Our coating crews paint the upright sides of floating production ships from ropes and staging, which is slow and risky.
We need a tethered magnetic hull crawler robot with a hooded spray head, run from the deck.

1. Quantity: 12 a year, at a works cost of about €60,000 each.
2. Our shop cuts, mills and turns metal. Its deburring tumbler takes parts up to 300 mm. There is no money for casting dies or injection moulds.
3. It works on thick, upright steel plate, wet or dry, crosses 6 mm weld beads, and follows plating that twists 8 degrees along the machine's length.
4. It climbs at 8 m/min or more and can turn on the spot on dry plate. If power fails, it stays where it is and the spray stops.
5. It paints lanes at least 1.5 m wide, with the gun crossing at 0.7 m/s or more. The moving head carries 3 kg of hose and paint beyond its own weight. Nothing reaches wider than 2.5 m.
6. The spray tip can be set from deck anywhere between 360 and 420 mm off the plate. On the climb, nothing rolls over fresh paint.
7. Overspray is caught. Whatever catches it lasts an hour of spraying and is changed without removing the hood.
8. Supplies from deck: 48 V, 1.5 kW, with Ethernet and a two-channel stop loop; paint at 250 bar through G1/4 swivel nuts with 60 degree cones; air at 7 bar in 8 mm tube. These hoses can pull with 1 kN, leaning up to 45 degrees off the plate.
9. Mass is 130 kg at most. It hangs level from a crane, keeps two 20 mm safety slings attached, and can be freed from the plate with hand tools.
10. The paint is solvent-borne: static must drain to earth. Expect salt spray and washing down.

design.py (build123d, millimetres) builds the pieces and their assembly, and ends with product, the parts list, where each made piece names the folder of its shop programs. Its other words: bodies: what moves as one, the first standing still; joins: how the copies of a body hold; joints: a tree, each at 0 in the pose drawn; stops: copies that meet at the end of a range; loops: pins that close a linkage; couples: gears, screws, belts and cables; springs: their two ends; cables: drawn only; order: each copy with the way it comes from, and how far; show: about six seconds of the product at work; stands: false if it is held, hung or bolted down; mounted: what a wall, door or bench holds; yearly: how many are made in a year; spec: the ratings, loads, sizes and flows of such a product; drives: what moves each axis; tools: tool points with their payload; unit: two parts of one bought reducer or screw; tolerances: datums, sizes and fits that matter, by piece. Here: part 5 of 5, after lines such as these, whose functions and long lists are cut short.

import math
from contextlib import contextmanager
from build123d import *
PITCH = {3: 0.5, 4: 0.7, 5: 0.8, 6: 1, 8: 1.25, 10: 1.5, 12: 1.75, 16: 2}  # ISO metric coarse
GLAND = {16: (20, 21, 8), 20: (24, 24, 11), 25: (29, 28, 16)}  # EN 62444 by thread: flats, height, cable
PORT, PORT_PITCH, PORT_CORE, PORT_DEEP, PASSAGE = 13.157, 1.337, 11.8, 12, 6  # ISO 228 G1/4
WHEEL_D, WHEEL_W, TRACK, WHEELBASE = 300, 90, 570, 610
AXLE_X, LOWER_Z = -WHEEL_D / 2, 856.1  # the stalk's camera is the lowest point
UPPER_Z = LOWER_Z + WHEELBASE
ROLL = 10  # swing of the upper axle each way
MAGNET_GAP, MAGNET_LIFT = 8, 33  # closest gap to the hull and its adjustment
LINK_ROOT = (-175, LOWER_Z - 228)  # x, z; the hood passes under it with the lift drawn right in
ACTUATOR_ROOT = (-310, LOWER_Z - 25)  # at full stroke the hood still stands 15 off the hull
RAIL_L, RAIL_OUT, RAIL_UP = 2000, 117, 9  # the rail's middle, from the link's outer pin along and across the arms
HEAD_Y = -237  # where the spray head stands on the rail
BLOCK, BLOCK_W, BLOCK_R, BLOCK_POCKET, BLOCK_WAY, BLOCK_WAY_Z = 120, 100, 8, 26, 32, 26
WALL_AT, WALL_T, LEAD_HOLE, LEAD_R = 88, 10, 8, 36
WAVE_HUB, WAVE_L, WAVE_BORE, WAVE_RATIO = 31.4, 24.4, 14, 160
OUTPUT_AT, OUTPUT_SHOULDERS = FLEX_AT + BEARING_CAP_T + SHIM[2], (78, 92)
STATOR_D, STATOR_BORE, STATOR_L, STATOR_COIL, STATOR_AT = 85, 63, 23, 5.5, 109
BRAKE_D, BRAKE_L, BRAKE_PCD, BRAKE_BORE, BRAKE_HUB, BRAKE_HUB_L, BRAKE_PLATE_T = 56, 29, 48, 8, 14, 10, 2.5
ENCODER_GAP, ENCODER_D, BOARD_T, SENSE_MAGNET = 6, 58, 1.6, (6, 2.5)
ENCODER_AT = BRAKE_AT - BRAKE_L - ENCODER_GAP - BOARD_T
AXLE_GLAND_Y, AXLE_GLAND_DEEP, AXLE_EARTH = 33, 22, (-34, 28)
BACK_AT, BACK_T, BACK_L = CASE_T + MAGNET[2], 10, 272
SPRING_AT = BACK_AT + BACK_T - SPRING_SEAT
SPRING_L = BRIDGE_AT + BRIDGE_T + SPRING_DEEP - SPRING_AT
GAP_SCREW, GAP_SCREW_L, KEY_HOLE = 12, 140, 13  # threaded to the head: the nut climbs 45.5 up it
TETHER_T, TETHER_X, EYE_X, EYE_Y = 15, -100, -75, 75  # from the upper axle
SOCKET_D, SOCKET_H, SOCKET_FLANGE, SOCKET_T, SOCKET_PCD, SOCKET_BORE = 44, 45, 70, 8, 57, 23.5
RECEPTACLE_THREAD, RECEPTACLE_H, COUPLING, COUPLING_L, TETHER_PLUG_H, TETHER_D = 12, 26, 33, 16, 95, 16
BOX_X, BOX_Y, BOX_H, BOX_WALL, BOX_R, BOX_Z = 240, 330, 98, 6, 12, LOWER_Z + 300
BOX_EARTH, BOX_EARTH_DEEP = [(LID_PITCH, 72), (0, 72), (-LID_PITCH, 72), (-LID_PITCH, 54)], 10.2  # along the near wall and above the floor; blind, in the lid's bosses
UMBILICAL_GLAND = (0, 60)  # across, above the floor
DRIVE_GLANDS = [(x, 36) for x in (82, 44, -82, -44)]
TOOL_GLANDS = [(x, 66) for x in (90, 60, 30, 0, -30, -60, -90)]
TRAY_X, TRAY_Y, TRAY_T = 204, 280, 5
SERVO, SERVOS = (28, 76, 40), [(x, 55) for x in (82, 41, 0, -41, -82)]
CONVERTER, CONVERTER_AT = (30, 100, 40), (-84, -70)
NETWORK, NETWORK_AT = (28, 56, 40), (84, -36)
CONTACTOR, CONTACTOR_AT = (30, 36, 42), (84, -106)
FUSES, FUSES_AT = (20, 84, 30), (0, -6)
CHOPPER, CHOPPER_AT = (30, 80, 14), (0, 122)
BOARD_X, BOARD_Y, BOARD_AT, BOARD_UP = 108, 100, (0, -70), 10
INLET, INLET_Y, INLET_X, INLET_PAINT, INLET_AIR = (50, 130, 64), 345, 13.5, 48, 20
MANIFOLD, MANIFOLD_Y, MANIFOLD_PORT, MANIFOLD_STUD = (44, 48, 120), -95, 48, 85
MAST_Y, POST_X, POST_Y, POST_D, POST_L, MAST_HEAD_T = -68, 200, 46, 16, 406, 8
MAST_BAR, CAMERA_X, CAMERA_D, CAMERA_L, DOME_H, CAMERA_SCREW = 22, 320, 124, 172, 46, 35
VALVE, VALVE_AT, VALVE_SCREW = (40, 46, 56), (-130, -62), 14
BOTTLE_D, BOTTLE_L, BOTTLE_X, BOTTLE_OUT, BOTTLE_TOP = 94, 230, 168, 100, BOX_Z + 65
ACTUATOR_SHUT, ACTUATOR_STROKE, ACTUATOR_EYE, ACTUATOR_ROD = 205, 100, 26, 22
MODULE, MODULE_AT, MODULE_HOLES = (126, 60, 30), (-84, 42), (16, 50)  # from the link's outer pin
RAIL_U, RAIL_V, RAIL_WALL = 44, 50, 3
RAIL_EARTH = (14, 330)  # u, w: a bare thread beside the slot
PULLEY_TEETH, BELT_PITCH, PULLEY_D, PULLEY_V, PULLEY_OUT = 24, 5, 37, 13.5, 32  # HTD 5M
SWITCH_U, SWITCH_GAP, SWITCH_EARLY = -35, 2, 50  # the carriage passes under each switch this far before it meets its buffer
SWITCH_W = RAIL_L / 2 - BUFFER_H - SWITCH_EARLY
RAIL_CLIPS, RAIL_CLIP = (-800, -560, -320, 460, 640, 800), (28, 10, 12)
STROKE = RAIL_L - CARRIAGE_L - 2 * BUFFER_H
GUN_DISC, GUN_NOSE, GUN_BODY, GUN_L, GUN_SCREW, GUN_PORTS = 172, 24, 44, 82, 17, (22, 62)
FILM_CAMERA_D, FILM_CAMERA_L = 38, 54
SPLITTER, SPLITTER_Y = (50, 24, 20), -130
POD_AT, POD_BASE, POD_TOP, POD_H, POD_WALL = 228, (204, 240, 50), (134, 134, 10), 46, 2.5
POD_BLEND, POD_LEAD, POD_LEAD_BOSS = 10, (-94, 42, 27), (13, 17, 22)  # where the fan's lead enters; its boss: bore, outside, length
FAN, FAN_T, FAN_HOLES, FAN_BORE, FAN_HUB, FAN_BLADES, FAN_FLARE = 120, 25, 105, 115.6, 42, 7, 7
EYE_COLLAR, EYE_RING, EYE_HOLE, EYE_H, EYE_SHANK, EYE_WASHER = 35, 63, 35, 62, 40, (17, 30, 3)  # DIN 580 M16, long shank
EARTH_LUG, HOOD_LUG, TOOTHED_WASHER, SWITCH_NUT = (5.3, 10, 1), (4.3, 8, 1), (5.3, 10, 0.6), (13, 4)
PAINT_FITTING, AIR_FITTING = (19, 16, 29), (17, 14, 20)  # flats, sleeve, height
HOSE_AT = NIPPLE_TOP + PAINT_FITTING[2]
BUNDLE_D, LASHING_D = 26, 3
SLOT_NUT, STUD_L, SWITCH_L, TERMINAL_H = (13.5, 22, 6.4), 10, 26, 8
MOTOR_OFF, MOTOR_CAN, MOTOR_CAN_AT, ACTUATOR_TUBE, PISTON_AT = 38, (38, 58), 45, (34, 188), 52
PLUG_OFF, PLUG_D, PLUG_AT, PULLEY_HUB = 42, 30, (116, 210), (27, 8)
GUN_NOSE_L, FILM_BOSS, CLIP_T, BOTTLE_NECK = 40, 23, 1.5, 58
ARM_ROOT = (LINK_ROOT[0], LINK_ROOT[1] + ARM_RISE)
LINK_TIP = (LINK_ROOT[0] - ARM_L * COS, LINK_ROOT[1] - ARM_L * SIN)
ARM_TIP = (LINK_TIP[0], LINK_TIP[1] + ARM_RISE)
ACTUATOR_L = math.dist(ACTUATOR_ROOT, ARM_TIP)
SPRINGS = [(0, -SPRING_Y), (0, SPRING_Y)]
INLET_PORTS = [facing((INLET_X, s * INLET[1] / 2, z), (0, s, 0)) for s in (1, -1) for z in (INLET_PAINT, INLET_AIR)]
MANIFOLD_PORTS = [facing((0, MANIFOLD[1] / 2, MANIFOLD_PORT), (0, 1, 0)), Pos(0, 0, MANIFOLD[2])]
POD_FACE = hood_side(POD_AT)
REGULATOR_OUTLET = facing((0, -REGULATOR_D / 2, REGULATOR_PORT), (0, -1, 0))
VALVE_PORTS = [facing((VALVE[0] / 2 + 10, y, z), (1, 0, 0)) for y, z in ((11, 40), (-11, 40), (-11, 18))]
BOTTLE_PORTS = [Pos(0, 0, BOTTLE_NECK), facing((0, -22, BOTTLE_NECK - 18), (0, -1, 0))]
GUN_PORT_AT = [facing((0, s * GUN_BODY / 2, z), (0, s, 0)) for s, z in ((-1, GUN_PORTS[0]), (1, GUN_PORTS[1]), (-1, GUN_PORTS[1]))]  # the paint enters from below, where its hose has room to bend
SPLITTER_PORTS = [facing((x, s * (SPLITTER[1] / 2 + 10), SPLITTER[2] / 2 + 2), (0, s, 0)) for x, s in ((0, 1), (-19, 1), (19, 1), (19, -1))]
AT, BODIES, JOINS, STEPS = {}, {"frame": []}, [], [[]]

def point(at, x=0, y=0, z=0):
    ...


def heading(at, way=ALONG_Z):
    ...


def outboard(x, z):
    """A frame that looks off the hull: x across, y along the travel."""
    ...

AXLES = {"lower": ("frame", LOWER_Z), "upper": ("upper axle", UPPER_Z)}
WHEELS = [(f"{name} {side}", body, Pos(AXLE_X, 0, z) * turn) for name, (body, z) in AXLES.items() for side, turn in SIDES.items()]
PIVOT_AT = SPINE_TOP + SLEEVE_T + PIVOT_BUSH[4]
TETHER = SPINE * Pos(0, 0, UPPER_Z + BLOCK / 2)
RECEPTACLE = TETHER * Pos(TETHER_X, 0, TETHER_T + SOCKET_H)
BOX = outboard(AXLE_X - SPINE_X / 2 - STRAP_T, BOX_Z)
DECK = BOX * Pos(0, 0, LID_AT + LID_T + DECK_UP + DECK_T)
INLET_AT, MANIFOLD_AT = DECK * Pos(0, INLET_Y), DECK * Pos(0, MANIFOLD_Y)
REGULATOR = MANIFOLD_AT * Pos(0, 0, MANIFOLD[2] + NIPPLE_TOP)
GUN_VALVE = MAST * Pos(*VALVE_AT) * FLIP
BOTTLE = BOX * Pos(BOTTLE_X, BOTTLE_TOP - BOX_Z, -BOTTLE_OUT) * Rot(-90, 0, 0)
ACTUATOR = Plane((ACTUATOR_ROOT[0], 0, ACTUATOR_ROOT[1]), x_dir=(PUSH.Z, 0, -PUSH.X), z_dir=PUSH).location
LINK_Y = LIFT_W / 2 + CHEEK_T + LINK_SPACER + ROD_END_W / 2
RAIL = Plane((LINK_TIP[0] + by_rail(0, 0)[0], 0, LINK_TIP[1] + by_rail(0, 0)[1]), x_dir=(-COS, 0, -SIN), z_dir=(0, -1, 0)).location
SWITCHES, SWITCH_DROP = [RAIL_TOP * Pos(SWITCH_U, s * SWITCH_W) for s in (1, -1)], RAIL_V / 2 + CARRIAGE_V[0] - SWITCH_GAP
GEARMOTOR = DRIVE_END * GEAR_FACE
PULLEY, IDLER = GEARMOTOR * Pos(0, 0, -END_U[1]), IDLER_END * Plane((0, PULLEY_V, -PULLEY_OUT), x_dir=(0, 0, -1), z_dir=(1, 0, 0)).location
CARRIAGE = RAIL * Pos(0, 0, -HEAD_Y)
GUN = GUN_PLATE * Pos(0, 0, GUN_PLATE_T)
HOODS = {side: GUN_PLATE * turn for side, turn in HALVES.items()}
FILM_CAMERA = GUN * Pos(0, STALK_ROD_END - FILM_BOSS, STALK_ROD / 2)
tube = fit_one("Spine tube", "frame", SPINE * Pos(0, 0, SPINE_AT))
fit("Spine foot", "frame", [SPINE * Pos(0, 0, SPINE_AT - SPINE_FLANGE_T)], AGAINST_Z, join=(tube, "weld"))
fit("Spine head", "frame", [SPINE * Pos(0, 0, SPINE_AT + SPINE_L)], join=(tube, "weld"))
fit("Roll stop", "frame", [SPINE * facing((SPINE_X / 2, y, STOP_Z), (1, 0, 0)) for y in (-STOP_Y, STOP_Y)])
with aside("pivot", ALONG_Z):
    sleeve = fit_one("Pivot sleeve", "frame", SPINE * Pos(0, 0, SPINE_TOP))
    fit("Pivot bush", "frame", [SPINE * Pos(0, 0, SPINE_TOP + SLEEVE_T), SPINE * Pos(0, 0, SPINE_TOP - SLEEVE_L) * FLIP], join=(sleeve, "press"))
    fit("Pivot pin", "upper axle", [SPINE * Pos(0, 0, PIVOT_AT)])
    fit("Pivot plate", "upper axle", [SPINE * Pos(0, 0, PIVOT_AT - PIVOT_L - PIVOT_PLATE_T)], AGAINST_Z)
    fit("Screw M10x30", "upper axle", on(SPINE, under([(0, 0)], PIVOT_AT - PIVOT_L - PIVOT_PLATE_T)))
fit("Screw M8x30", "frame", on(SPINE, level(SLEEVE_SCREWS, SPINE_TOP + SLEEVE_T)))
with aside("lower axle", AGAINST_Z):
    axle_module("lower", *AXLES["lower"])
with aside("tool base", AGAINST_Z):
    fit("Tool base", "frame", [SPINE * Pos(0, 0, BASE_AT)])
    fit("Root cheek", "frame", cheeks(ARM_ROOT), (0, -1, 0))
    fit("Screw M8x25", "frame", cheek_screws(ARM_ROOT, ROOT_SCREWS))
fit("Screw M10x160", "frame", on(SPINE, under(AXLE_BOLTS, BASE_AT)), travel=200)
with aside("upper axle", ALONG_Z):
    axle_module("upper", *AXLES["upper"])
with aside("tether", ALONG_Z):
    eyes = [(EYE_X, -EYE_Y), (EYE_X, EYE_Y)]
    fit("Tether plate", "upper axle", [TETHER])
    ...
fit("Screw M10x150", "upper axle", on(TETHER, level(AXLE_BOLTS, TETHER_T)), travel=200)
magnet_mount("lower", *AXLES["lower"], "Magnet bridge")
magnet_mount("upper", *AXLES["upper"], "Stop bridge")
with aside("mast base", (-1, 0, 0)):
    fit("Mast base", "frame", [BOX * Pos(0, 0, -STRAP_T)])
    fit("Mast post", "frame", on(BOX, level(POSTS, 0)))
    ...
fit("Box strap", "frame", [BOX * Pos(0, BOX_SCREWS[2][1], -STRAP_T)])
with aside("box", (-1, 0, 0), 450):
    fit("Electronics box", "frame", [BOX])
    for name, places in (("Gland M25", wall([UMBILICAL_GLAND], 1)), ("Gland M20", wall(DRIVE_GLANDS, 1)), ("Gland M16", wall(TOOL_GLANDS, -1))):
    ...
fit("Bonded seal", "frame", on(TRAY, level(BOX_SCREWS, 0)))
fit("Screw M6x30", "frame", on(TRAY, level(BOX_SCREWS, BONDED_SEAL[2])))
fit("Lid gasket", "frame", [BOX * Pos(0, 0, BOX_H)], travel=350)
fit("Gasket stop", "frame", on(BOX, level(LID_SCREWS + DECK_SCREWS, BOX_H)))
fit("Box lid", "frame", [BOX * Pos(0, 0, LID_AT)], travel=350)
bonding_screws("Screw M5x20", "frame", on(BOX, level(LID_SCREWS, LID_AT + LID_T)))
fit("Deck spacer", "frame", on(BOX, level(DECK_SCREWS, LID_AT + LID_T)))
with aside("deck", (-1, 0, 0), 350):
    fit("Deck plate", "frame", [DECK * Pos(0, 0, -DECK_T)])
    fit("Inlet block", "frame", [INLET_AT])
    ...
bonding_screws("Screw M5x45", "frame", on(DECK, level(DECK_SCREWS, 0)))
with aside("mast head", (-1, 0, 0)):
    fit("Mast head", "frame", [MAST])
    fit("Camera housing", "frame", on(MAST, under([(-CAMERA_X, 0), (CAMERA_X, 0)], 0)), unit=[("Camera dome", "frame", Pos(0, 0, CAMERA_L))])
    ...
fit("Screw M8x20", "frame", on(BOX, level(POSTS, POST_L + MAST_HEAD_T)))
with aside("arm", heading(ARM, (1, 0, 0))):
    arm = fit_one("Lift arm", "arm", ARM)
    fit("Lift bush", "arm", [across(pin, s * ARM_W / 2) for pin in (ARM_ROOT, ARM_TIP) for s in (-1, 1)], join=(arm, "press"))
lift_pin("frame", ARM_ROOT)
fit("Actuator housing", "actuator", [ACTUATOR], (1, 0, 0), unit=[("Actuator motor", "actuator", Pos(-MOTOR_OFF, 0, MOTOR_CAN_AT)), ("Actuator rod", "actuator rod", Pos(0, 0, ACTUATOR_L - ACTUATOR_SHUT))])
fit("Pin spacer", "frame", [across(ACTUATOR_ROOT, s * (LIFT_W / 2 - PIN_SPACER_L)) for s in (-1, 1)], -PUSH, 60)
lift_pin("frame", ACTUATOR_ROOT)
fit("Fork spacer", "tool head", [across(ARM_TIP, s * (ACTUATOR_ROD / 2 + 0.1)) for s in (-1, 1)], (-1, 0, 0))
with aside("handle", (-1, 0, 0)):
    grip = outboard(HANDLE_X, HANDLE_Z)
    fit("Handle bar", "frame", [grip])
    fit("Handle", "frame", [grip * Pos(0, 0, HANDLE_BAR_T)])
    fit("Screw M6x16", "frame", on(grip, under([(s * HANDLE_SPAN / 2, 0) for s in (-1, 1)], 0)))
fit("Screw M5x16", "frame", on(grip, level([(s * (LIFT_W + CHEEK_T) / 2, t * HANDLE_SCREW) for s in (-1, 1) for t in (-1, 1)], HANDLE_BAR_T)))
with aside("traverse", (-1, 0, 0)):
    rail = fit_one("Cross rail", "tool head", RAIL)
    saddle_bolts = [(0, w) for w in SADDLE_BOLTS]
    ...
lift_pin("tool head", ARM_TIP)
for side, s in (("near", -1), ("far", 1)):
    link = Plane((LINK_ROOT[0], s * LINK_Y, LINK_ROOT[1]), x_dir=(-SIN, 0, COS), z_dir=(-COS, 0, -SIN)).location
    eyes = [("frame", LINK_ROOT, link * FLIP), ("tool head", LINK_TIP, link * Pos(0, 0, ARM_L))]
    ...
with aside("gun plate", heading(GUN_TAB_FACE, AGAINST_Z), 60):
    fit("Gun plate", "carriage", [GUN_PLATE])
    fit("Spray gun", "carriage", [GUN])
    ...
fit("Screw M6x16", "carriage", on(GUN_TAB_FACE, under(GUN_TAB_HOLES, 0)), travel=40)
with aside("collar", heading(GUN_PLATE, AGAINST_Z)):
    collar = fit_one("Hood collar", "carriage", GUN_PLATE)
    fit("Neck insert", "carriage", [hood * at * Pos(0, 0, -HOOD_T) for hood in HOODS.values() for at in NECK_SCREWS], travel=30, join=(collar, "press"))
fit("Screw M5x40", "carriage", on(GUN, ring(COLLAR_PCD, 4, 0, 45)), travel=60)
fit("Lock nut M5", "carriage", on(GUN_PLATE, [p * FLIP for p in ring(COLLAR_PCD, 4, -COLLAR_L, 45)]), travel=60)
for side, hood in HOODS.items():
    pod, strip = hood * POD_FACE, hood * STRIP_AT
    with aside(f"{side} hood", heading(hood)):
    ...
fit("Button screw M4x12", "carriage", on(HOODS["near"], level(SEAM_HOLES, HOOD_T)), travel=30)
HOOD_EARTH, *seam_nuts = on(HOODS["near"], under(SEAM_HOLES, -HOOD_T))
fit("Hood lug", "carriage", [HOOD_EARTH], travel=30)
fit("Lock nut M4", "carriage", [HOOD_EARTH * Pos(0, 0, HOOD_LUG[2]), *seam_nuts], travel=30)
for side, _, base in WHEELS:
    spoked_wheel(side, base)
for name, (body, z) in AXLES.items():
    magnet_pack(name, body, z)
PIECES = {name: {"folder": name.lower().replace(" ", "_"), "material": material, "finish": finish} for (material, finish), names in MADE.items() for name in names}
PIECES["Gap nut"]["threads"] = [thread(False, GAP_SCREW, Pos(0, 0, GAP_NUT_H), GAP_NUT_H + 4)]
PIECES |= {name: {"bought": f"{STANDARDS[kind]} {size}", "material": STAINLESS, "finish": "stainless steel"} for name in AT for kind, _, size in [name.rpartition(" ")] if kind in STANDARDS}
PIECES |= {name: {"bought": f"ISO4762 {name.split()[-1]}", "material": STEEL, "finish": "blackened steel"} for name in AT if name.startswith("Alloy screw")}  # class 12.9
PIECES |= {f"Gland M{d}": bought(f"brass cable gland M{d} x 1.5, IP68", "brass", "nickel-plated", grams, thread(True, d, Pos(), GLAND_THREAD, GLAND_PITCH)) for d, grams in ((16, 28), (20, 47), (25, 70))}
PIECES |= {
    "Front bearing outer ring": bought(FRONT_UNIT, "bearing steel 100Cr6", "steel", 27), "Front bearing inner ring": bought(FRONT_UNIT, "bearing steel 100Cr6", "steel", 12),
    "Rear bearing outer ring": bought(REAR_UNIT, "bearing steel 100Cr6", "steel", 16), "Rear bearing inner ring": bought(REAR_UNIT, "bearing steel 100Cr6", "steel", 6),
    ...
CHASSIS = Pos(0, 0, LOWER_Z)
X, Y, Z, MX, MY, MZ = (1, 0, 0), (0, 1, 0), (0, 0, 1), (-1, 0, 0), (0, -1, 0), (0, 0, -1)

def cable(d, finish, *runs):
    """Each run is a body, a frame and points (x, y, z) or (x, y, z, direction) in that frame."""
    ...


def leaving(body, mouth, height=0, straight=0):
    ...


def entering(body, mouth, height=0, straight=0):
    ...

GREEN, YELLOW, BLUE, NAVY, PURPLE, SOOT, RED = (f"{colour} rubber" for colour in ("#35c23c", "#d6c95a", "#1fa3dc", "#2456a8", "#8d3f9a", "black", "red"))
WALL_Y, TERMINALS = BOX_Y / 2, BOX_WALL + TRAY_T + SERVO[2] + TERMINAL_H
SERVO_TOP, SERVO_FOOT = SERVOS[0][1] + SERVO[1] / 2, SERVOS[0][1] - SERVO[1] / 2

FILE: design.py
BOARD_TOP = BOX_WALL + TRAY_T + BOARD_UP + BOARD_T
BOARD_PLUGS = {name: (x, BOARD_AT[1] + y) for y, row in ((43, {"supply": -38, "bus": -25, "link": -11, "safe": 4, "stop": 20.5, "contactor": 35.5}),
                                                         (-43, {"camera 1": 39, "module": 27.5, "lift": 10, "head": -8.5, "valve": -23, "camera 2": -37})) for name, x in row.items()}
PLUG_TOP = BOARD_TOP + 10
CABLES = []


def plug(name, way=Z):
    return (*BOARD_PLUGS[name], PLUG_TOP, way)


def down_through(k):
    """Out of the box's lower wall, by its k-th gland."""
    x, z = TOOL_GLANDS[k]
    return (x, 16 - WALL_Y, z, MY), (x, -WALL_Y - GLAND[16][1] - 2, z, MY)


# tether, slings, and the paint and air hoses from the deck
CABLES += [cable(TETHER_D, GREEN, ("upper axle", CHASSIS, (15, 0, 1290), (-95, 0, 1095), (-208, 0, 950)), entering("upper axle", RECEPTACLE, RECEPTACLE_H + TETHER_PLUG_H)),
           cable(TETHER_D, GREEN, ("upper axle", RECEPTACLE, (0, 0, -RECEPTACLE_THREAD, MZ), (0, 0, -SOCKET_H - TETHER_T - 4, MZ)),
                 ("upper axle", CHASSIS, (-254, 18, WHEELBASE - 12, MZ)),  # the receptacle's tail, bowed aside for the roll, and for the key on the gap screw
                 ("frame", BOX, (0, WALL_Y + 32, UMBILICAL_GLAND[1], MY), (0, WALL_Y - 16, UMBILICAL_GLAND[1], MY), (0, SERVO_TOP + 12, UMBILICAL_GLAND[1] + 8, MY)))]
CABLES += [cable(20, PURPLE, ("upper axle", TETHER, (EYE_X, s * EYE_Y, TETHER_T + EYE_H + 2, Z)), ("upper axle", CHASSIS, (x, s * EYE_Y, z), (-82, s * EYE_Y, 1255))) for s, x, z in ((-1, -140, 995), (1, -165, 915))]


def to_lug(x, y, z):
    """The last stretch of a lead into the edge of an earth lug, on a block's face that looks along y."""
    return [(x - 20, y + 14, z), (x - EARTH_LUG[1] / 2, y + 1, z)]


CABLES += [cable(12, NAVY, ("frame", CHASSIS, (-35, -INLET_X, 1260), (-160, -INLET_X, 1055), (-300, -INLET_X, 940), (-362, -INLET_X, 855)), entering("frame", INLET_AT * INLET_PORTS[0], HOSE_AT, 10)),
           cable(8, BLUE, ("frame", CHASSIS, (-25, -INLET_X, 1252), (-151, -INLET_X, 1046), (-291, -INLET_X, 929), (-343, -INLET_X, 842)), entering("frame", INLET_AT * INLET_PORTS[1], AIR_FITTING[2], 20))]
# the deck hose lies in a bow, which takes up its change of length under pressure
CABLES += [cable(12, BLUE, leaving("frame", INLET_AT * INLET_PORTS[2], HOSE_AT, 8), ("frame", DECK, (-26, 104, MANIFOLD_PORT, MY)), entering("frame", MANIFOLD_AT * MANIFOLD_PORTS[0], HOSE_AT, 8)),
           cable(8, NAVY, leaving("frame", INLET_AT * INLET_PORTS[3], AIR_FITTING[2]), ("frame", BOX, (52, 222, 152), (125, 195, 112), (BOTTLE_X, 190, -20), (BOTTLE_X, 175, -80)), entering("frame", BOTTLE * BOTTLE_PORTS[0])),
           cable(8, NAVY, leaving("frame", BOTTLE * BOTTLE_PORTS[1]), ("frame", BOX, (BOTTLE_X, 88, -30), (BOTTLE_X, 20, 10), (BOTTLE_X + 6, -14, 90), (150, -16, 230), (20, -50, 350), (-50, -119, 388)),
                 entering("frame", GUN_VALVE * VALVE_PORTS[2]))]

# one hybrid cable to each wheel drive; in the axle block it parts into motor, brake and encoder leads, whose keyed in-line plugs aren't drawn
DRIVE_WAYS = [[(112, 224, 36, X), (143, 188, 36, MY), (143, -30, 36, MY), (140, -185, 40), (96, -250, 82), (48, -290, 84)],
              [(92, 246, 46, X), (146, 190, 51, MY), (146, -30, 51, MY), (144, -190, 56), (70, -245, 102), (-12, -284, 92)],
              [(-72, 230, 62, (0.3, 0.5, 0.8)), (-12, 274, 108, (0.8, 0.6, 0))], [(-44, 226, 59, (0, 0.5, 0.9)), (-42, 264, 82, Y)]]
for (side, body, base), (x, z), way in zip(WHEELS, DRIVE_GLANDS, DRIVE_WAYS):
    fork = (-32, 0, AXLE_GLAND_Y)
    CABLES += [cable(10, GREEN, ("frame", BOX, (x, SERVO_TOP, z, Y), (x, WALL_Y + GLAND[20][1] + 2, z, Y), *way), (body, base, (-BLOCK / 2 - GLAND[20][1] - 2, 0, AXLE_GLAND_Y, X), (*fork, X))),
               cable(6, RED, (body, base, (*fork, X), (8, 0, AXLE_GLAND_Y, X), (LEAD_R, 0, 58, Z), (LEAD_R, 0, WALL_AT - 2, Z), (LEAD_R, 0, STATOR_AT - STATOR_COIL, Z))),
               cable(3, SOOT, (body, base, (*fork, X), (-12, -18, 36), (0, -36, 54, Z), (0, -BRAKE_D / 2, 66, Y))),
               cable(3, SOOT, (body, base, (*fork, X), (-18, 16, 35), (-30, 22, 42), (-38, 10, 49), (-ENCODER_D / 2, 2, ENCODER_AT + BOARD_T + 2, X)))]

# inside the box
FAN_OUT = (0, SERVO_TOP + 12, UMBILICAL_GLAND[1] + 8, MY)
FUSE_TOP, CHOPPER_TOP = (BOX_WALL + TRAY_T + size[2] + TERMINAL_H for size in (FUSES, CHOPPER))
# 48 V: two cores of 10 mm2 to the fuse block, the red one by way of the contactor, and from the block a fused pair of 2.5 mm2 to each drive and to the chopper
CABLES += [cable(6, RED, ("frame", BOX, FAN_OUT, (22, 40, 84), (62, -40, 88), (CONTACTOR_AT[0], CONTACTOR_AT[1] + 24, 84), (CONTACTOR_AT[0], CONTACTOR_AT[1] + 2, TERMINALS + 2, MZ))),
           cable(6, RED, ("frame", BOX, (CONTACTOR_AT[0], CONTACTOR_AT[1] + 10, TERMINALS + 2, Z), (74, -74, 82), (46, -28, 78), (35, FUSES_AT[1], FUSE_TOP, MZ))),
           cable(6, SOOT, ("frame", BOX, FAN_OUT, (-16, 56, 82), (-32, 18, 80), (-35, FUSES_AT[1], FUSE_TOP, MZ))),
           cable(7, RED, ("frame", BOX, (28, FUSES_AT[1], FUSE_TOP, Z), (24, 20, 82), (22, 92, 80), (22, CHOPPER_AT[1], CHOPPER_TOP + 18, MZ), (22, CHOPPER_AT[1], CHOPPER_TOP, MZ))),
           cable(5, RED, ("frame", BOX, FAN_OUT, (-22, 40, 76), (-62, 0, 78), (CONVERTER_AT[0], CONVERTER_AT[1] + 38, TERMINALS, MZ))),
           cable(5, BLUE, ("frame", BOX, FAN_OUT, (14, 40, 70), (56, 4, 74), (NETWORK_AT[0], NETWORK_AT[1] + 16, TERMINALS, MZ))),
           cable(4, YELLOW, ("frame", BOX, FAN_OUT, (10, 30, 86), (19, -12, 76), plug("stop", MZ))),
           cable(5, RED, ("frame", BOX, (CONVERTER_AT[0], CONVERTER_AT[1] + 20, TERMINALS, Z), (-62, -38, 76), plug("supply", MZ))),
           cable(4, BLUE, ("frame", BOX, (NETWORK_AT[0], NETWORK_AT[1], TERMINALS, Z), (40, -36, 72), plug("link", MZ))),
           cable(4, SOOT, ("frame", BOX, plug("contactor"), (56, -70, 76), (CONTACTOR_AT[0], CONTACTOR_AT[1] - 8, TERMINALS + 2, MZ)))]
CABLES += [cable(7, RED, ("frame", BOX, (0.25 * x, FUSES_AT[1], FUSE_TOP, Z), (0.6 * x, 22, 86), (x, SERVO_FOOT + 38, TERMINALS, MZ))) for x, _ in SERVOS]
CABLES += [cable(3, SOOT, ("frame", BOX, plug("bus"), (0.5 * x - 12, -6, 72), (x, SERVO_FOOT + 10, TERMINALS, MZ))) for x, _ in SERVOS]

CABLES += [cable(4, YELLOW, ("frame", BOX, plug("safe"), (0.5 * x + 2, -4, 78), (x, SERVO_FOOT + 20, TERMINALS, MZ))) for x, _ in SERVOS]

# cameras and gun valve
CABLES += [cable(6, YELLOW, ("frame", BOX, *down_through(0), (124, -215, 90), (158, -150, 120), (176, -84, 140), (226, -64, 150), (300, -50, 164), (368, -52, 205), (388, -56, 260, Z),
                             (392, -60, POST_L, Z), (358, MAST_Y, POST_L + 46, MX), (CAMERA_X, MAST_Y, POST_L, MZ))),
           cable(6, SOOT, ("frame", BOX, *down_through(6), (-128, -215, 96), (-176, -150, 190), (-176, -112, 300, Z), (-176, -108, POST_L + 8, Z), (-215, -84, POST_L + 44),
                           (-290, MAST_Y, POST_L + 44), (-CAMERA_X, MAST_Y, POST_L, MZ)))]
CABLES += [cable(5, SOOT, ("frame", BOX, plug("valve"), (-42, -126, 58), *down_through(5), (-84, -214, 100), (-122, -170, 220)), entering("frame", GUN_VALVE, VALVE[2], 20))]

# behind its gland each camera's cable parts into a supply lead from the board and an Ethernet lead from the switch
for name, k, bow, y in (("camera 1", 0, (62, -122, 60), 20), ("head", 4, (-20, -126, 58), 14), ("camera 2", 6, (-62, -122, 60), 8)):
    fork = down_through(k)[0]
    CABLES += [cable(4, RED, ("frame", BOX, plug(name), bow, fork)), cable(4, BLUE, ("frame", BOX, (NETWORK_AT[0], NETWORK_AT[1] - y, TERMINALS, Z), (0.5 * fork[0] + 26, -100, 84), fork))]

# tool lift and traverse; each cable ends in a plug at the tool, so that the rail comes off for transport
MODULE_FACE, RAIL_END = AT["Input module"][0], RAIL_L / 2


def to_switch(s, u):
    """Out of the last clip, and down into the top of an end switch."""
    top = -RAIL_V / 2 + SWITCH_DROP - SWITCH_L
    return (u, -28.5, s * (RAIL_CLIPS[-1] + 20), (0, 0, s)), (-24, top - 12, s * (SWITCH_W - 26)), (SWITCH_U, top, s * SWITCH_W, Y)


CABLES += [cable(8, YELLOW, ("frame", BOX, (0, SERVO_FOOT + 29, TERMINALS, Z), (10, 22, 80), (26, -50, 68), (52, -115, 66), *down_through(1)), ("frame", CHASSIS, (-290, -110, 40), (-285, -128, -60), (-310, -132, -140, (-0.6, 0, -0.8))),
                 ("tool head", RAIL, (-20, -130, 150, (0.6, 0.6, 0.4)), (0, -48, 280), (4, -30.5, 420, Z), (4, -30.5, RAIL_CLIPS[-1] + 20, Z), (14, -44, SWITCH_W - 20), (38, -54, RAIL_END - 10), (100, -50, RAIL_END + 28)), ("tool head", GEARMOTOR, (-PLUG_OFF, 0, PLUG_AT[0], Z))),
           cable(6, YELLOW, ("frame", BOX, plug("module"), (26, -126, 58), *down_through(2)), ("frame", CHASSIS, (-300, -100, 40), (-297, -118, -60), (-322, -120, -138, (-0.6, 0, -0.8))),
                 ("tool head", MODULE_FACE, (10, 85, 22, (-0.6, -0.8, 0)), (0, MODULE[1] / 2, 14, MY))),
           cable(6, SOOT, ("frame", BOX, plug("lift"), (2, -126, 58), *down_through(3)), ("frame", CHASSIS, (-266, -18, 20, MZ)), ("actuator", ACTUATOR, (-MOTOR_OFF, -14, -10, Z), (-MOTOR_OFF, -14, 15, Z))),  # it passes beside the key's way
           cable(4, YELLOW, ("tool head", MODULE_FACE, (-40, -MODULE[1] / 2, 14, MY)), ("tool head", RAIL, (6, -36, 150), (-8, -28.5, 260, Z), *to_switch(1, -8))),
           cable(4, SOOT, ("tool head", MODULE_FACE, (-56, -MODULE[1] / 2, 14, MY)), ("tool head", RAIL, (42, -40, 84), (42, -32, 40, MZ), (42, -32, -80, MZ), (6, -28.5, -170, MZ), *to_switch(-1, 6)))]

# the free loop to the spray head: paint, two air lines for the gun, the lead for fans and film camera, and the earth bond
LOOP = [(-629.5, 174, 200), (-629.5, 174, 250), (-660, 170, 360), (-715, 150, 428), (-805, 130, 440), (-875, 100, 350), (-905, 70, 200), (-920, 30, 10), (-860, 0, -95), (-775, -50, -165), (-650, -130, -215)]
TIES = (3, 5, 7, 9)
GUN_LEAD = [(-GUN_BODY / 2 - 12, 4, GUN_PORTS[0] + 26), (-GUN_BODY / 2 - 1.5, 0, GUN_PORTS[0] + 8 + EARTH_LUG[1] / 2)]


def loop_frame(n):
    """A place on the loop, with z along it and y as near to the product's as can be."""
    here = Vector(LOOP[n])
    way = Vector(Z) if n < 2 else sum(((Vector(b) - Vector(a)).normalized() for a, b in zip(LOOP[n - 1:n + 1], LOOP[n:n + 2])), Vector())
    return CHASSIS * Plane(here, x_dir=Vector(Y).cross(way), z_dir=way).location


def in_loop(dx, dy):
    """One strand's runs along the loop: (dx, dy) from its middle in the clip and the ties, opening out between them."""
    return [("frame", loop_frame(n), (dx * k, dy * k, 0, Z)) for n in range(len(LOOP)) for k in [1 if n < 2 or n in TIES else 1.4]]


CABLES += [cable(12, BLUE, leaving("frame", REGULATOR * REGULATOR_OUTLET, HOSE_AT), ("frame", CHASSIS, (-552, 48, 48, (-0.7, 0.7, 0))), *in_loop(-7, 0),
                 ("carriage", GUN, (24, 250, 138), (24, 120, 142), (24, -70, 142, MY), (12, -130, 82)), entering("carriage", GUN * GUN_PORT_AT[0], HOSE_AT)),
           cable(8, NAVY, leaving("frame", GUN_VALVE * VALVE_PORTS[0]), ("frame", CHASSIS, (-565, 50, 130), (-570, 100, 95), (-600, 160, 130)), *in_loop(5.4, 7.2),
                 ("carriage", GUN, (-10, 245, 128), (-10, 120, 118), (-4, 76, 80)), entering("carriage", GUN * GUN_PORT_AT[1], AIR_FITTING[2])),
           cable(8, BLUE, leaving("frame", GUN_VALVE * VALVE_PORTS[1]), ("frame", CHASSIS, (-552, 36, 150), (-552, 90, 80), (-600, 146, 122)), *in_loop(5.4, -7.2),
                 ("carriage", GUN, (8, 245, 126), (4, 90, 130), (0, -30, 128), (0, -84, 98)), entering("carriage", GUN * GUN_PORT_AT[2], AIR_FITTING[2])),
           cable(5, NAVY, ("frame", BOX, *down_through(4), (-36, -216, 110), (-50, -170, 240)), ("frame", CHASSIS, (-555, 118, 112), (-602, 164, 150)), *in_loop(10.5, 0),
                 ("carriage", GUN, (-2, 245, 116), (-24, 100, 112), (-36, 0, 60), (-22, -70, 24)), entering("carriage", GUN * Pos(0, SPLITTER_Y) * SPLITTER_PORTS[0]))]
CABLES += [cable(LASHING_D, SOOT, *[("frame", loop_frame(n) * Rot(0, 0, 90 * k), ((BUNDLE_D + LASHING_D) / 2, 0, LASHING_D * (k - 4) / 4, Y)) for k in range(9)]) for n in TIES]  # two turns of cord tie the bundle
CABLES += [cable(5, SOOT, leaving("carriage", GUN * Pos(0, SPLITTER_Y) * SPLITTER_PORTS[k]), ("carriage", GUN, (s * 50, -70, 12), (s * 74, 0, 10), (s * 84, 48, 0)),
                 ("carriage", hood * POD_FACE, (-180, s * 52, 12), (POD_LEAD[0] - 4, *POD_LEAD[1:], X), (-FAN / 2, *POD_LEAD[1:], X))) for k, s, hood in ((2, 1, HOODS["near"]), (1, -1, HOODS["far"]))]
CABLES += [cable(5, BLUE, leaving("carriage", GUN * Pos(0, SPLITTER_Y) * SPLITTER_PORTS[3]), ("carriage", GUN, (26, -185, 36), (18, -190, 72), (8, -235, 92), (0, -280, 74)), entering("carriage", FILM_CAMERA, FILM_CAMERA_L / 2))]

# the earth bond runs from the deck by way of both paint blocks to the gun and the hood
CABLES += [cable(6, SOOT, ("frame", CHASSIS, (-38, 12, 1250), (-160, 12, 1045), (-300, 16, 940), (-380, 20, 930), (-420, 20, 860), (-390, 22, 770)), ("frame", INLET_AT, *to_lug(-INLET_X, INLET[1] / 2, INLET_PAINT))),
           cable(4, SOOT, ("frame", INLET_AT, *to_lug(-INLET_X, INLET[1] / 2, INLET_AIR)[::-1], (-36, 50, 34), (-30, 10, 76), (-14, -40, 88), (-20, -110, 72)),
                 ("frame", MANIFOLD_AT, (-32, 80, MANIFOLD_STUD), *to_lug(-INLET_X, MANIFOLD[1] / 2, MANIFOLD_STUD))),
           cable(4, NAVY, ("frame", MANIFOLD_AT, *to_lug(-INLET_X, MANIFOLD[1] / 2, MANIFOLD_STUD)[::-1], (-52, 0, 92)), ("frame", CHASSIS, (-500, 120, 120), (-590, 172, 128)), *in_loop(-2, 10.8),
                 ("carriage", GUN, (-16, 245, 140), (-34, 110, 122), (-46, 24, 74), *GUN_LEAD)),
           cable(4, SOOT, ("carriage", GUN, *GUN_LEAD[::-1], (-58, -20, 52), (-84, -58, 16), (-66, -100, -20)), ("carriage", HOOD_EARTH, (0, 16, 12), (0, HOOD_LUG[1] / 2, HOOD_LUG[2])))]


def off_box(k, along, up=0):
    """The first stretch of a lead out of the edge of the box's k-th earth lug."""
    y, z = BOX_EARTH[k]
    return [(BOX_X / 2 + off, y + along * reach, z + up * reach) for off, reach in ((1, EARTH_LUG[1] / 2), (8, 30))]


# a lead from the manifold earths the box, and from the box a yellow strap runs to each axle block and one to the rail; the blocks' dowels pass the earth on to drives, spine and tool base
AXLE_LUG = (EARTH_LUG[1] / 2 - AXLE_EARTH[0], AXLE_EARTH[1], BLOCK / 2 + 1)
CABLES += [cable(4, SOOT, ("frame", BOX, *off_box(1, 0, 1), (118, -14, 140)), ("frame", MANIFOLD_AT, (50, 40, MANIFOLD_STUD - 10), (INLET_X + EARTH_LUG[1] / 2, MANIFOLD[1] / 2 + 1, MANIFOLD_STUD))),
           cable(5, YELLOW, ("frame", BOX, *off_box(0, 1), (130, 190, 84), (122, 262, 100)), ("upper axle", outboard(AXLE_X, UPPER_Z), (104, 6, 124), (72, 18, 76), AXLE_LUG)),
           cable(5, YELLOW, ("frame", BOX, *off_box(3, -1), (126, -176, 32)), ("frame", outboard(AXLE_X, LOWER_Z), (100, 66, 76), (66, 36, 68), AXLE_LUG)),
           cable(5, YELLOW, ("frame", BOX, *off_box(2, -1), (154, -196, 78)), ("frame", CHASSIS, (-284, -146, 30), (-281, -141, -60), (-306, -145, -142, (-0.6, 0, -0.8))),
                 ("tool head", RAIL, (-12, -130, 166, (0.6, 0.6, 0.4)), (RAIL_EARTH[0], -40, 290), (RAIL_EARTH[0], -RAIL_V / 2 - 1.5, RAIL_EARTH[1] - EARTH_LUG[1] / 2)))]


# ================================================================ the product
def joint(name, kind, parent, body, at, axis, span=None, **words):
    return {"name": name, "type": kind, "on": parent, "moves": body, "at": list(at), "axis": list(axis), **({"range": span} if span else {}), **words}


def pin_at(xz, y=0):
    return [xz[0], y, xz[1]]


PAINT_BAR, AIR_BAR = 250, 7
GAP_LEAD = PITCH[GAP_SCREW] / 360
LIFT_RANGE = [ACTUATOR_SHUT - ACTUATOR_L, ACTUATOR_SHUT + ACTUATOR_STROKE - ACTUATOR_L]
TRAVERSE_RANGE = [HEAD_Y - STROKE / 2, HEAD_Y + STROKE / 2]
LINKS = (("near link", -LINK_Y), ("far link", LINK_Y))


def climb(degrees):
    return {f"{side} wheel": degrees for side, _, _ in WHEELS}


def flow(medium, bar, inlet, outlet):
    """From the fitting in one port to the fitting in another; hoses join these runs."""
    inside = (HOSE_AT if medium == "paint" else AIR_FITTING[2]) - 2
    return {"of": medium, "bar": bar, "in": point(inlet, z=inside), "out": point(outlet, z=inside), "bore": PASSAGE - 0.5}


def blow(degrees):
    return {f"{side} fan": degrees for side in HOODS}


product = {
    "name": "Magnetic hull crawler with hooded spray head",
    "yearly": 12,
    "pieces": PIECES,
    "bodies": BODIES,
    "joins": JOINS,  # every screw in a tapped metal hole also goes in with threadlocker
    "joints": [
        joint("roll", "hinge", "frame", "upper axle", (AXLE_X, 0, PIVOT_AT), Z, [-ROLL, ROLL], holds_by="load"),
        *[joint(f"{side} {part}", "hinge", body, f"{side} {part}", point(base, z=station), Y) for side, body, base in WHEELS for part, station in (("wheel", OUTPUT_AT), ("rotor", STATOR_AT))],
        *[joint(f"{name} gap screw", "hinge", body, f"{name} gap screw", (AXLE_X, 0, z), X, [0, MAGNET_LIFT / GAP_LEAD], holds_by=[f"Gap screw-{k}", f"Gap nut-{k}"]) for k, (name, (body, z)) in enumerate(AXLES.items(), 1)],
        *[joint(f"{name} magnet", "slide", body, f"{name} magnet", (-MAGNET_GAP - BACK_AT, 0, z), MX, [0, MAGNET_LIFT]) for name, (body, z) in AXLES.items()],
        # actuator, arm, tool head and links don't turn all round: the lift swings them through the loops, the arms from 15 to 51 degrees
        joint("actuator", "hinge", "frame", "actuator", pin_at(ACTUATOR_ROOT), Y),
        joint("lift", "slide", "actuator", "actuator rod", pin_at(ARM_TIP), heading(ACTUATOR), LIFT_RANGE),
        joint("arm", "hinge", "frame", "arm", pin_at(ARM_ROOT), Y),
        joint("tool head", "hinge", "arm", "tool head", pin_at(ARM_TIP), Y),
        *[joint(link, "hinge", "frame", link, pin_at(LINK_ROOT, y), Y) for link, y in LINKS],  # ball ends
        joint("traverse", "slide", "tool head", "carriage", point(CARRIAGE), MY, TRAVERSE_RANGE),
        joint("drive pulley", "hinge", "tool head", "drive pulley", point(PULLEY), heading(PULLEY)),
        joint("idler", "hinge", "tool head", "idler", point(IDLER), heading(IDLER)),
        *[joint(f"{side} fan", "hinge", "carriage", f"{side} fan", point(hood * POD_FACE, z=POD_H - FAN_T / 2), heading(hood * POD_FACE)) for side, hood in HOODS.items()],
    ],
    "loops": [{"between": ["actuator rod", "tool head"], "at": pin_at(ARM_TIP), "axis": list(Y)}, *[{"between": [link, "tool head"], "at": pin_at(LINK_TIP, y), "axis": list(Y)} for link, y in LINKS]],
    "stops": [
        {"joint": "roll", "at": -ROLL, "between": ["Stop bridge-1", "Roll stop-1"]}, {"joint": "roll", "at": ROLL, "between": ["Stop bridge-1", "Roll stop-2"]},
        *[{"joint": f"{name} magnet", "at": 0, "between": [f"Magnet back-{k}", f"Guide screw-{4 * k}"]} for k, name in enumerate(AXLES, 1)],
        *[{"joint": f"{name} magnet", "at": MAGNET_LIFT, "between": [f"Gap nut-{k}", f"Axle block-{k}"]} for k, name in enumerate(AXLES, 1)],
        *[{"joint": "lift", "at": end, "between": ["Actuator rod-1", "Actuator housing-1"]} for end in LIFT_RANGE],
        {"joint": "traverse", "at": TRAVERSE_RANGE[0], "between": ["Carriage-1", "End buffer-2"]}, {"joint": "traverse", "at": TRAVERSE_RANGE[1], "between": ["Carriage-1", "End buffer-1"]},
    ],
    "couples": [
        *[{"follows": f"{side} rotor", "drive": f"{side} wheel", "ratio": -WAVE_RATIO, "between": [f"Wave generator-{k}", f"Flexspline-{k}"], "unit": True} for k, (side, _, _) in enumerate(WHEELS, 1)],
        *[{"follows": f"{name} magnet", "drive": f"{name} gap screw", "ratio": GAP_LEAD, "between": [f"Gap nut-{k}", f"Gap screw-{k}"]} for k, name in enumerate(AXLES, 1)],
        # the pulley drives the belt, and the belt the carriage that is clamped to it, 120 mm a turn
        {"follows": "drive pulley", "drive": "traverse", "ratio": 360 / (PULLEY_TEETH * BELT_PITCH), "between": ["Drive pulley-1", "Carriage-1"], "belt": "Belt-1"},
        {"follows": "idler", "drive": "drive pulley", "between": ["Idler wheel-1", "Drive pulley-1"], "belt": "Belt-1"},
    ],
    "springs": [{"copy": f"Guide spring-{2 * k + n + 1}", "from": [body, point(outboard(-MAGNET_GAP, z), *xy, SPRING_AT + SPRING_L)], "to": [f"{name} magnet", point(outboard(-MAGNET_GAP, z), *xy, SPRING_AT)]}
                for k, (name, (body, z)) in enumerate(AXLES.items()) for n, xy in enumerate(SPRINGS)],
    "drives": [
        *[{"joint": f"{side} wheel", "by": [f"Stator stack-{k}", f"Rotor ring-{k}"], "rated": 250, "peak": 400, "speed": 60, "brake": True} for k, (side, _, _) in enumerate(WHEELS, 1)],
        {"joint": "lift", "by": ["Actuator housing-1", "Actuator rod-1"], "rated": 1500, "peak": 1500, "speed": 6, "brake": True},  # its screw locks itself
        {"joint": "traverse", "by": ["Gearmotor-1", "Gearmotor shaft-1"], "rated": 210, "peak": 600, "speed": 800, "brake": True},
        *[{"joint": f"{side} fan", "by": [f"Fan frame-{k}", f"Fan impeller-{k}"], "rated": 0.01, "peak": 0.02, "speed": 13800} for k, side in enumerate(HOODS, 1)],
    ],
    "tools": [{"on": "Spray gun-1", "at": point(GUN, z=-GUN_NOSE_L), "payload_kg": 3}],
    # Supply: the green tether brings 48 V at 40 A, Ethernet and two stop channels from the cabinet on deck, and ends in a plug on the upper axle.
    # 48 V motor rail: main fuse of 50 A, contactor, then the fuse block with 15 A for each of five servo drives (12 A, 25 A peak) and for the chopper, which burns what a descent gives back.
    # 24 V at 8 A: the converter, ahead of the contactor; through a 6.3 A fuse on the control board it feeds the drives' logic, switch, cameras and fans.
    # Each outlet of the board has a very fast fuse of its own, which the converter can blow: 1 A for the drives' logic, each dome camera and the spray head, 2.5 A for the brakes,
    # and 0.5 A for switch, input module, gun valve and contactor. The lift's bridge limits its own current. Plugs fit one another's headers only where their pins are alike.
    # Safe 24 V: behind two relays in series on the control board, one for each stop channel; it feeds all brakes, the lift, the gun valve and the contactor's coil.
    # 3.3 V: on the control board. Each drive gives its encoder 5 V.
    # Wheel motors (10.5 A, 17 A peak), their Hall sensors, brakes (24 V, 0.38 A) and encoder boards: one drive and one green hybrid cable each.
    # Traverse gearmotor (5 A, 15 A peak) with brake and encoder: the fifth drive, by the thick yellow cable.
    # End switches: the input module, on CAN and 24 V by the thin yellow cable. They see the carriage 50 mm before its buffer; from full speed it stops in 20.
    # Lift actuator (1.5 A) and its potentiometer: the bridge and an analogue input on the control board. Gun valve and fans: its low-side switches; a fan that stalls shuts the gun.
    # Dome cameras: 24 V from the board and Ethernet from the switch, by one cable each. Fans and film camera: the thin blue lead in the loop, through the splitter.
    # Stop: channel A breaks plus and channel B minus. Either one takes the torque off all five drives by their safe inputs, and drops its relay: the brakes close, the gun shuts
    # and the contactor opens. One 0.25 A fuse feeds both channels with their coils and safe inputs: a short between the cores draws 2 A through 50 m of tether, blows it, and drops both.
    # The controller reads both cores all the time, and both relays and the contactor's mirror contact before each start.
    "cables": CABLES,
    "tolerances": {"together": [["Bearing cap", "Output shaft"]]},  # the four pin holes, reamed through the flexspline's boss as well
    "order": STEPS[0],
    "show": [
        {"move": {"lift": 25, **blow(720)}, "seconds": 0.8},
        {"move": {"traverse": TRAVERSE_RANGE[1] - 100, **blow(2160)}, "seconds": 1},
        {"move": {**climb(60), "roll": 4, **blow(3240)}, "seconds": 1},
        {"move": {"traverse": TRAVERSE_RANGE[0] + 100, **blow(5760)}, "seconds": 2.2},
        {"move": {**climb(120), "roll": 0, **blow(6840)}, "seconds": 1},
        {"move": {"traverse": 0, "lift": 0, **blow(8280)}, "seconds": 1.3},
    ],
    "stands": False,
    "mounted": ["Axle block-1"],  # nothing is bolted down: the magnets press the tyres on the hull with 8 kN
    "spec": {"grams": 116000, "volts": 48, "watts": 1500, "flows": [
        flow("paint", PAINT_BAR, INLET_AT * INLET_PORTS[0], INLET_AT * INLET_PORTS[2]),
        flow("paint", PAINT_BAR, MANIFOLD_AT * MANIFOLD_PORTS[0], REGULATOR * REGULATOR_OUTLET),
        flow("air", AIR_BAR, INLET_AT * INLET_PORTS[1], INLET_AT * INLET_PORTS[3]),
    ]},
}
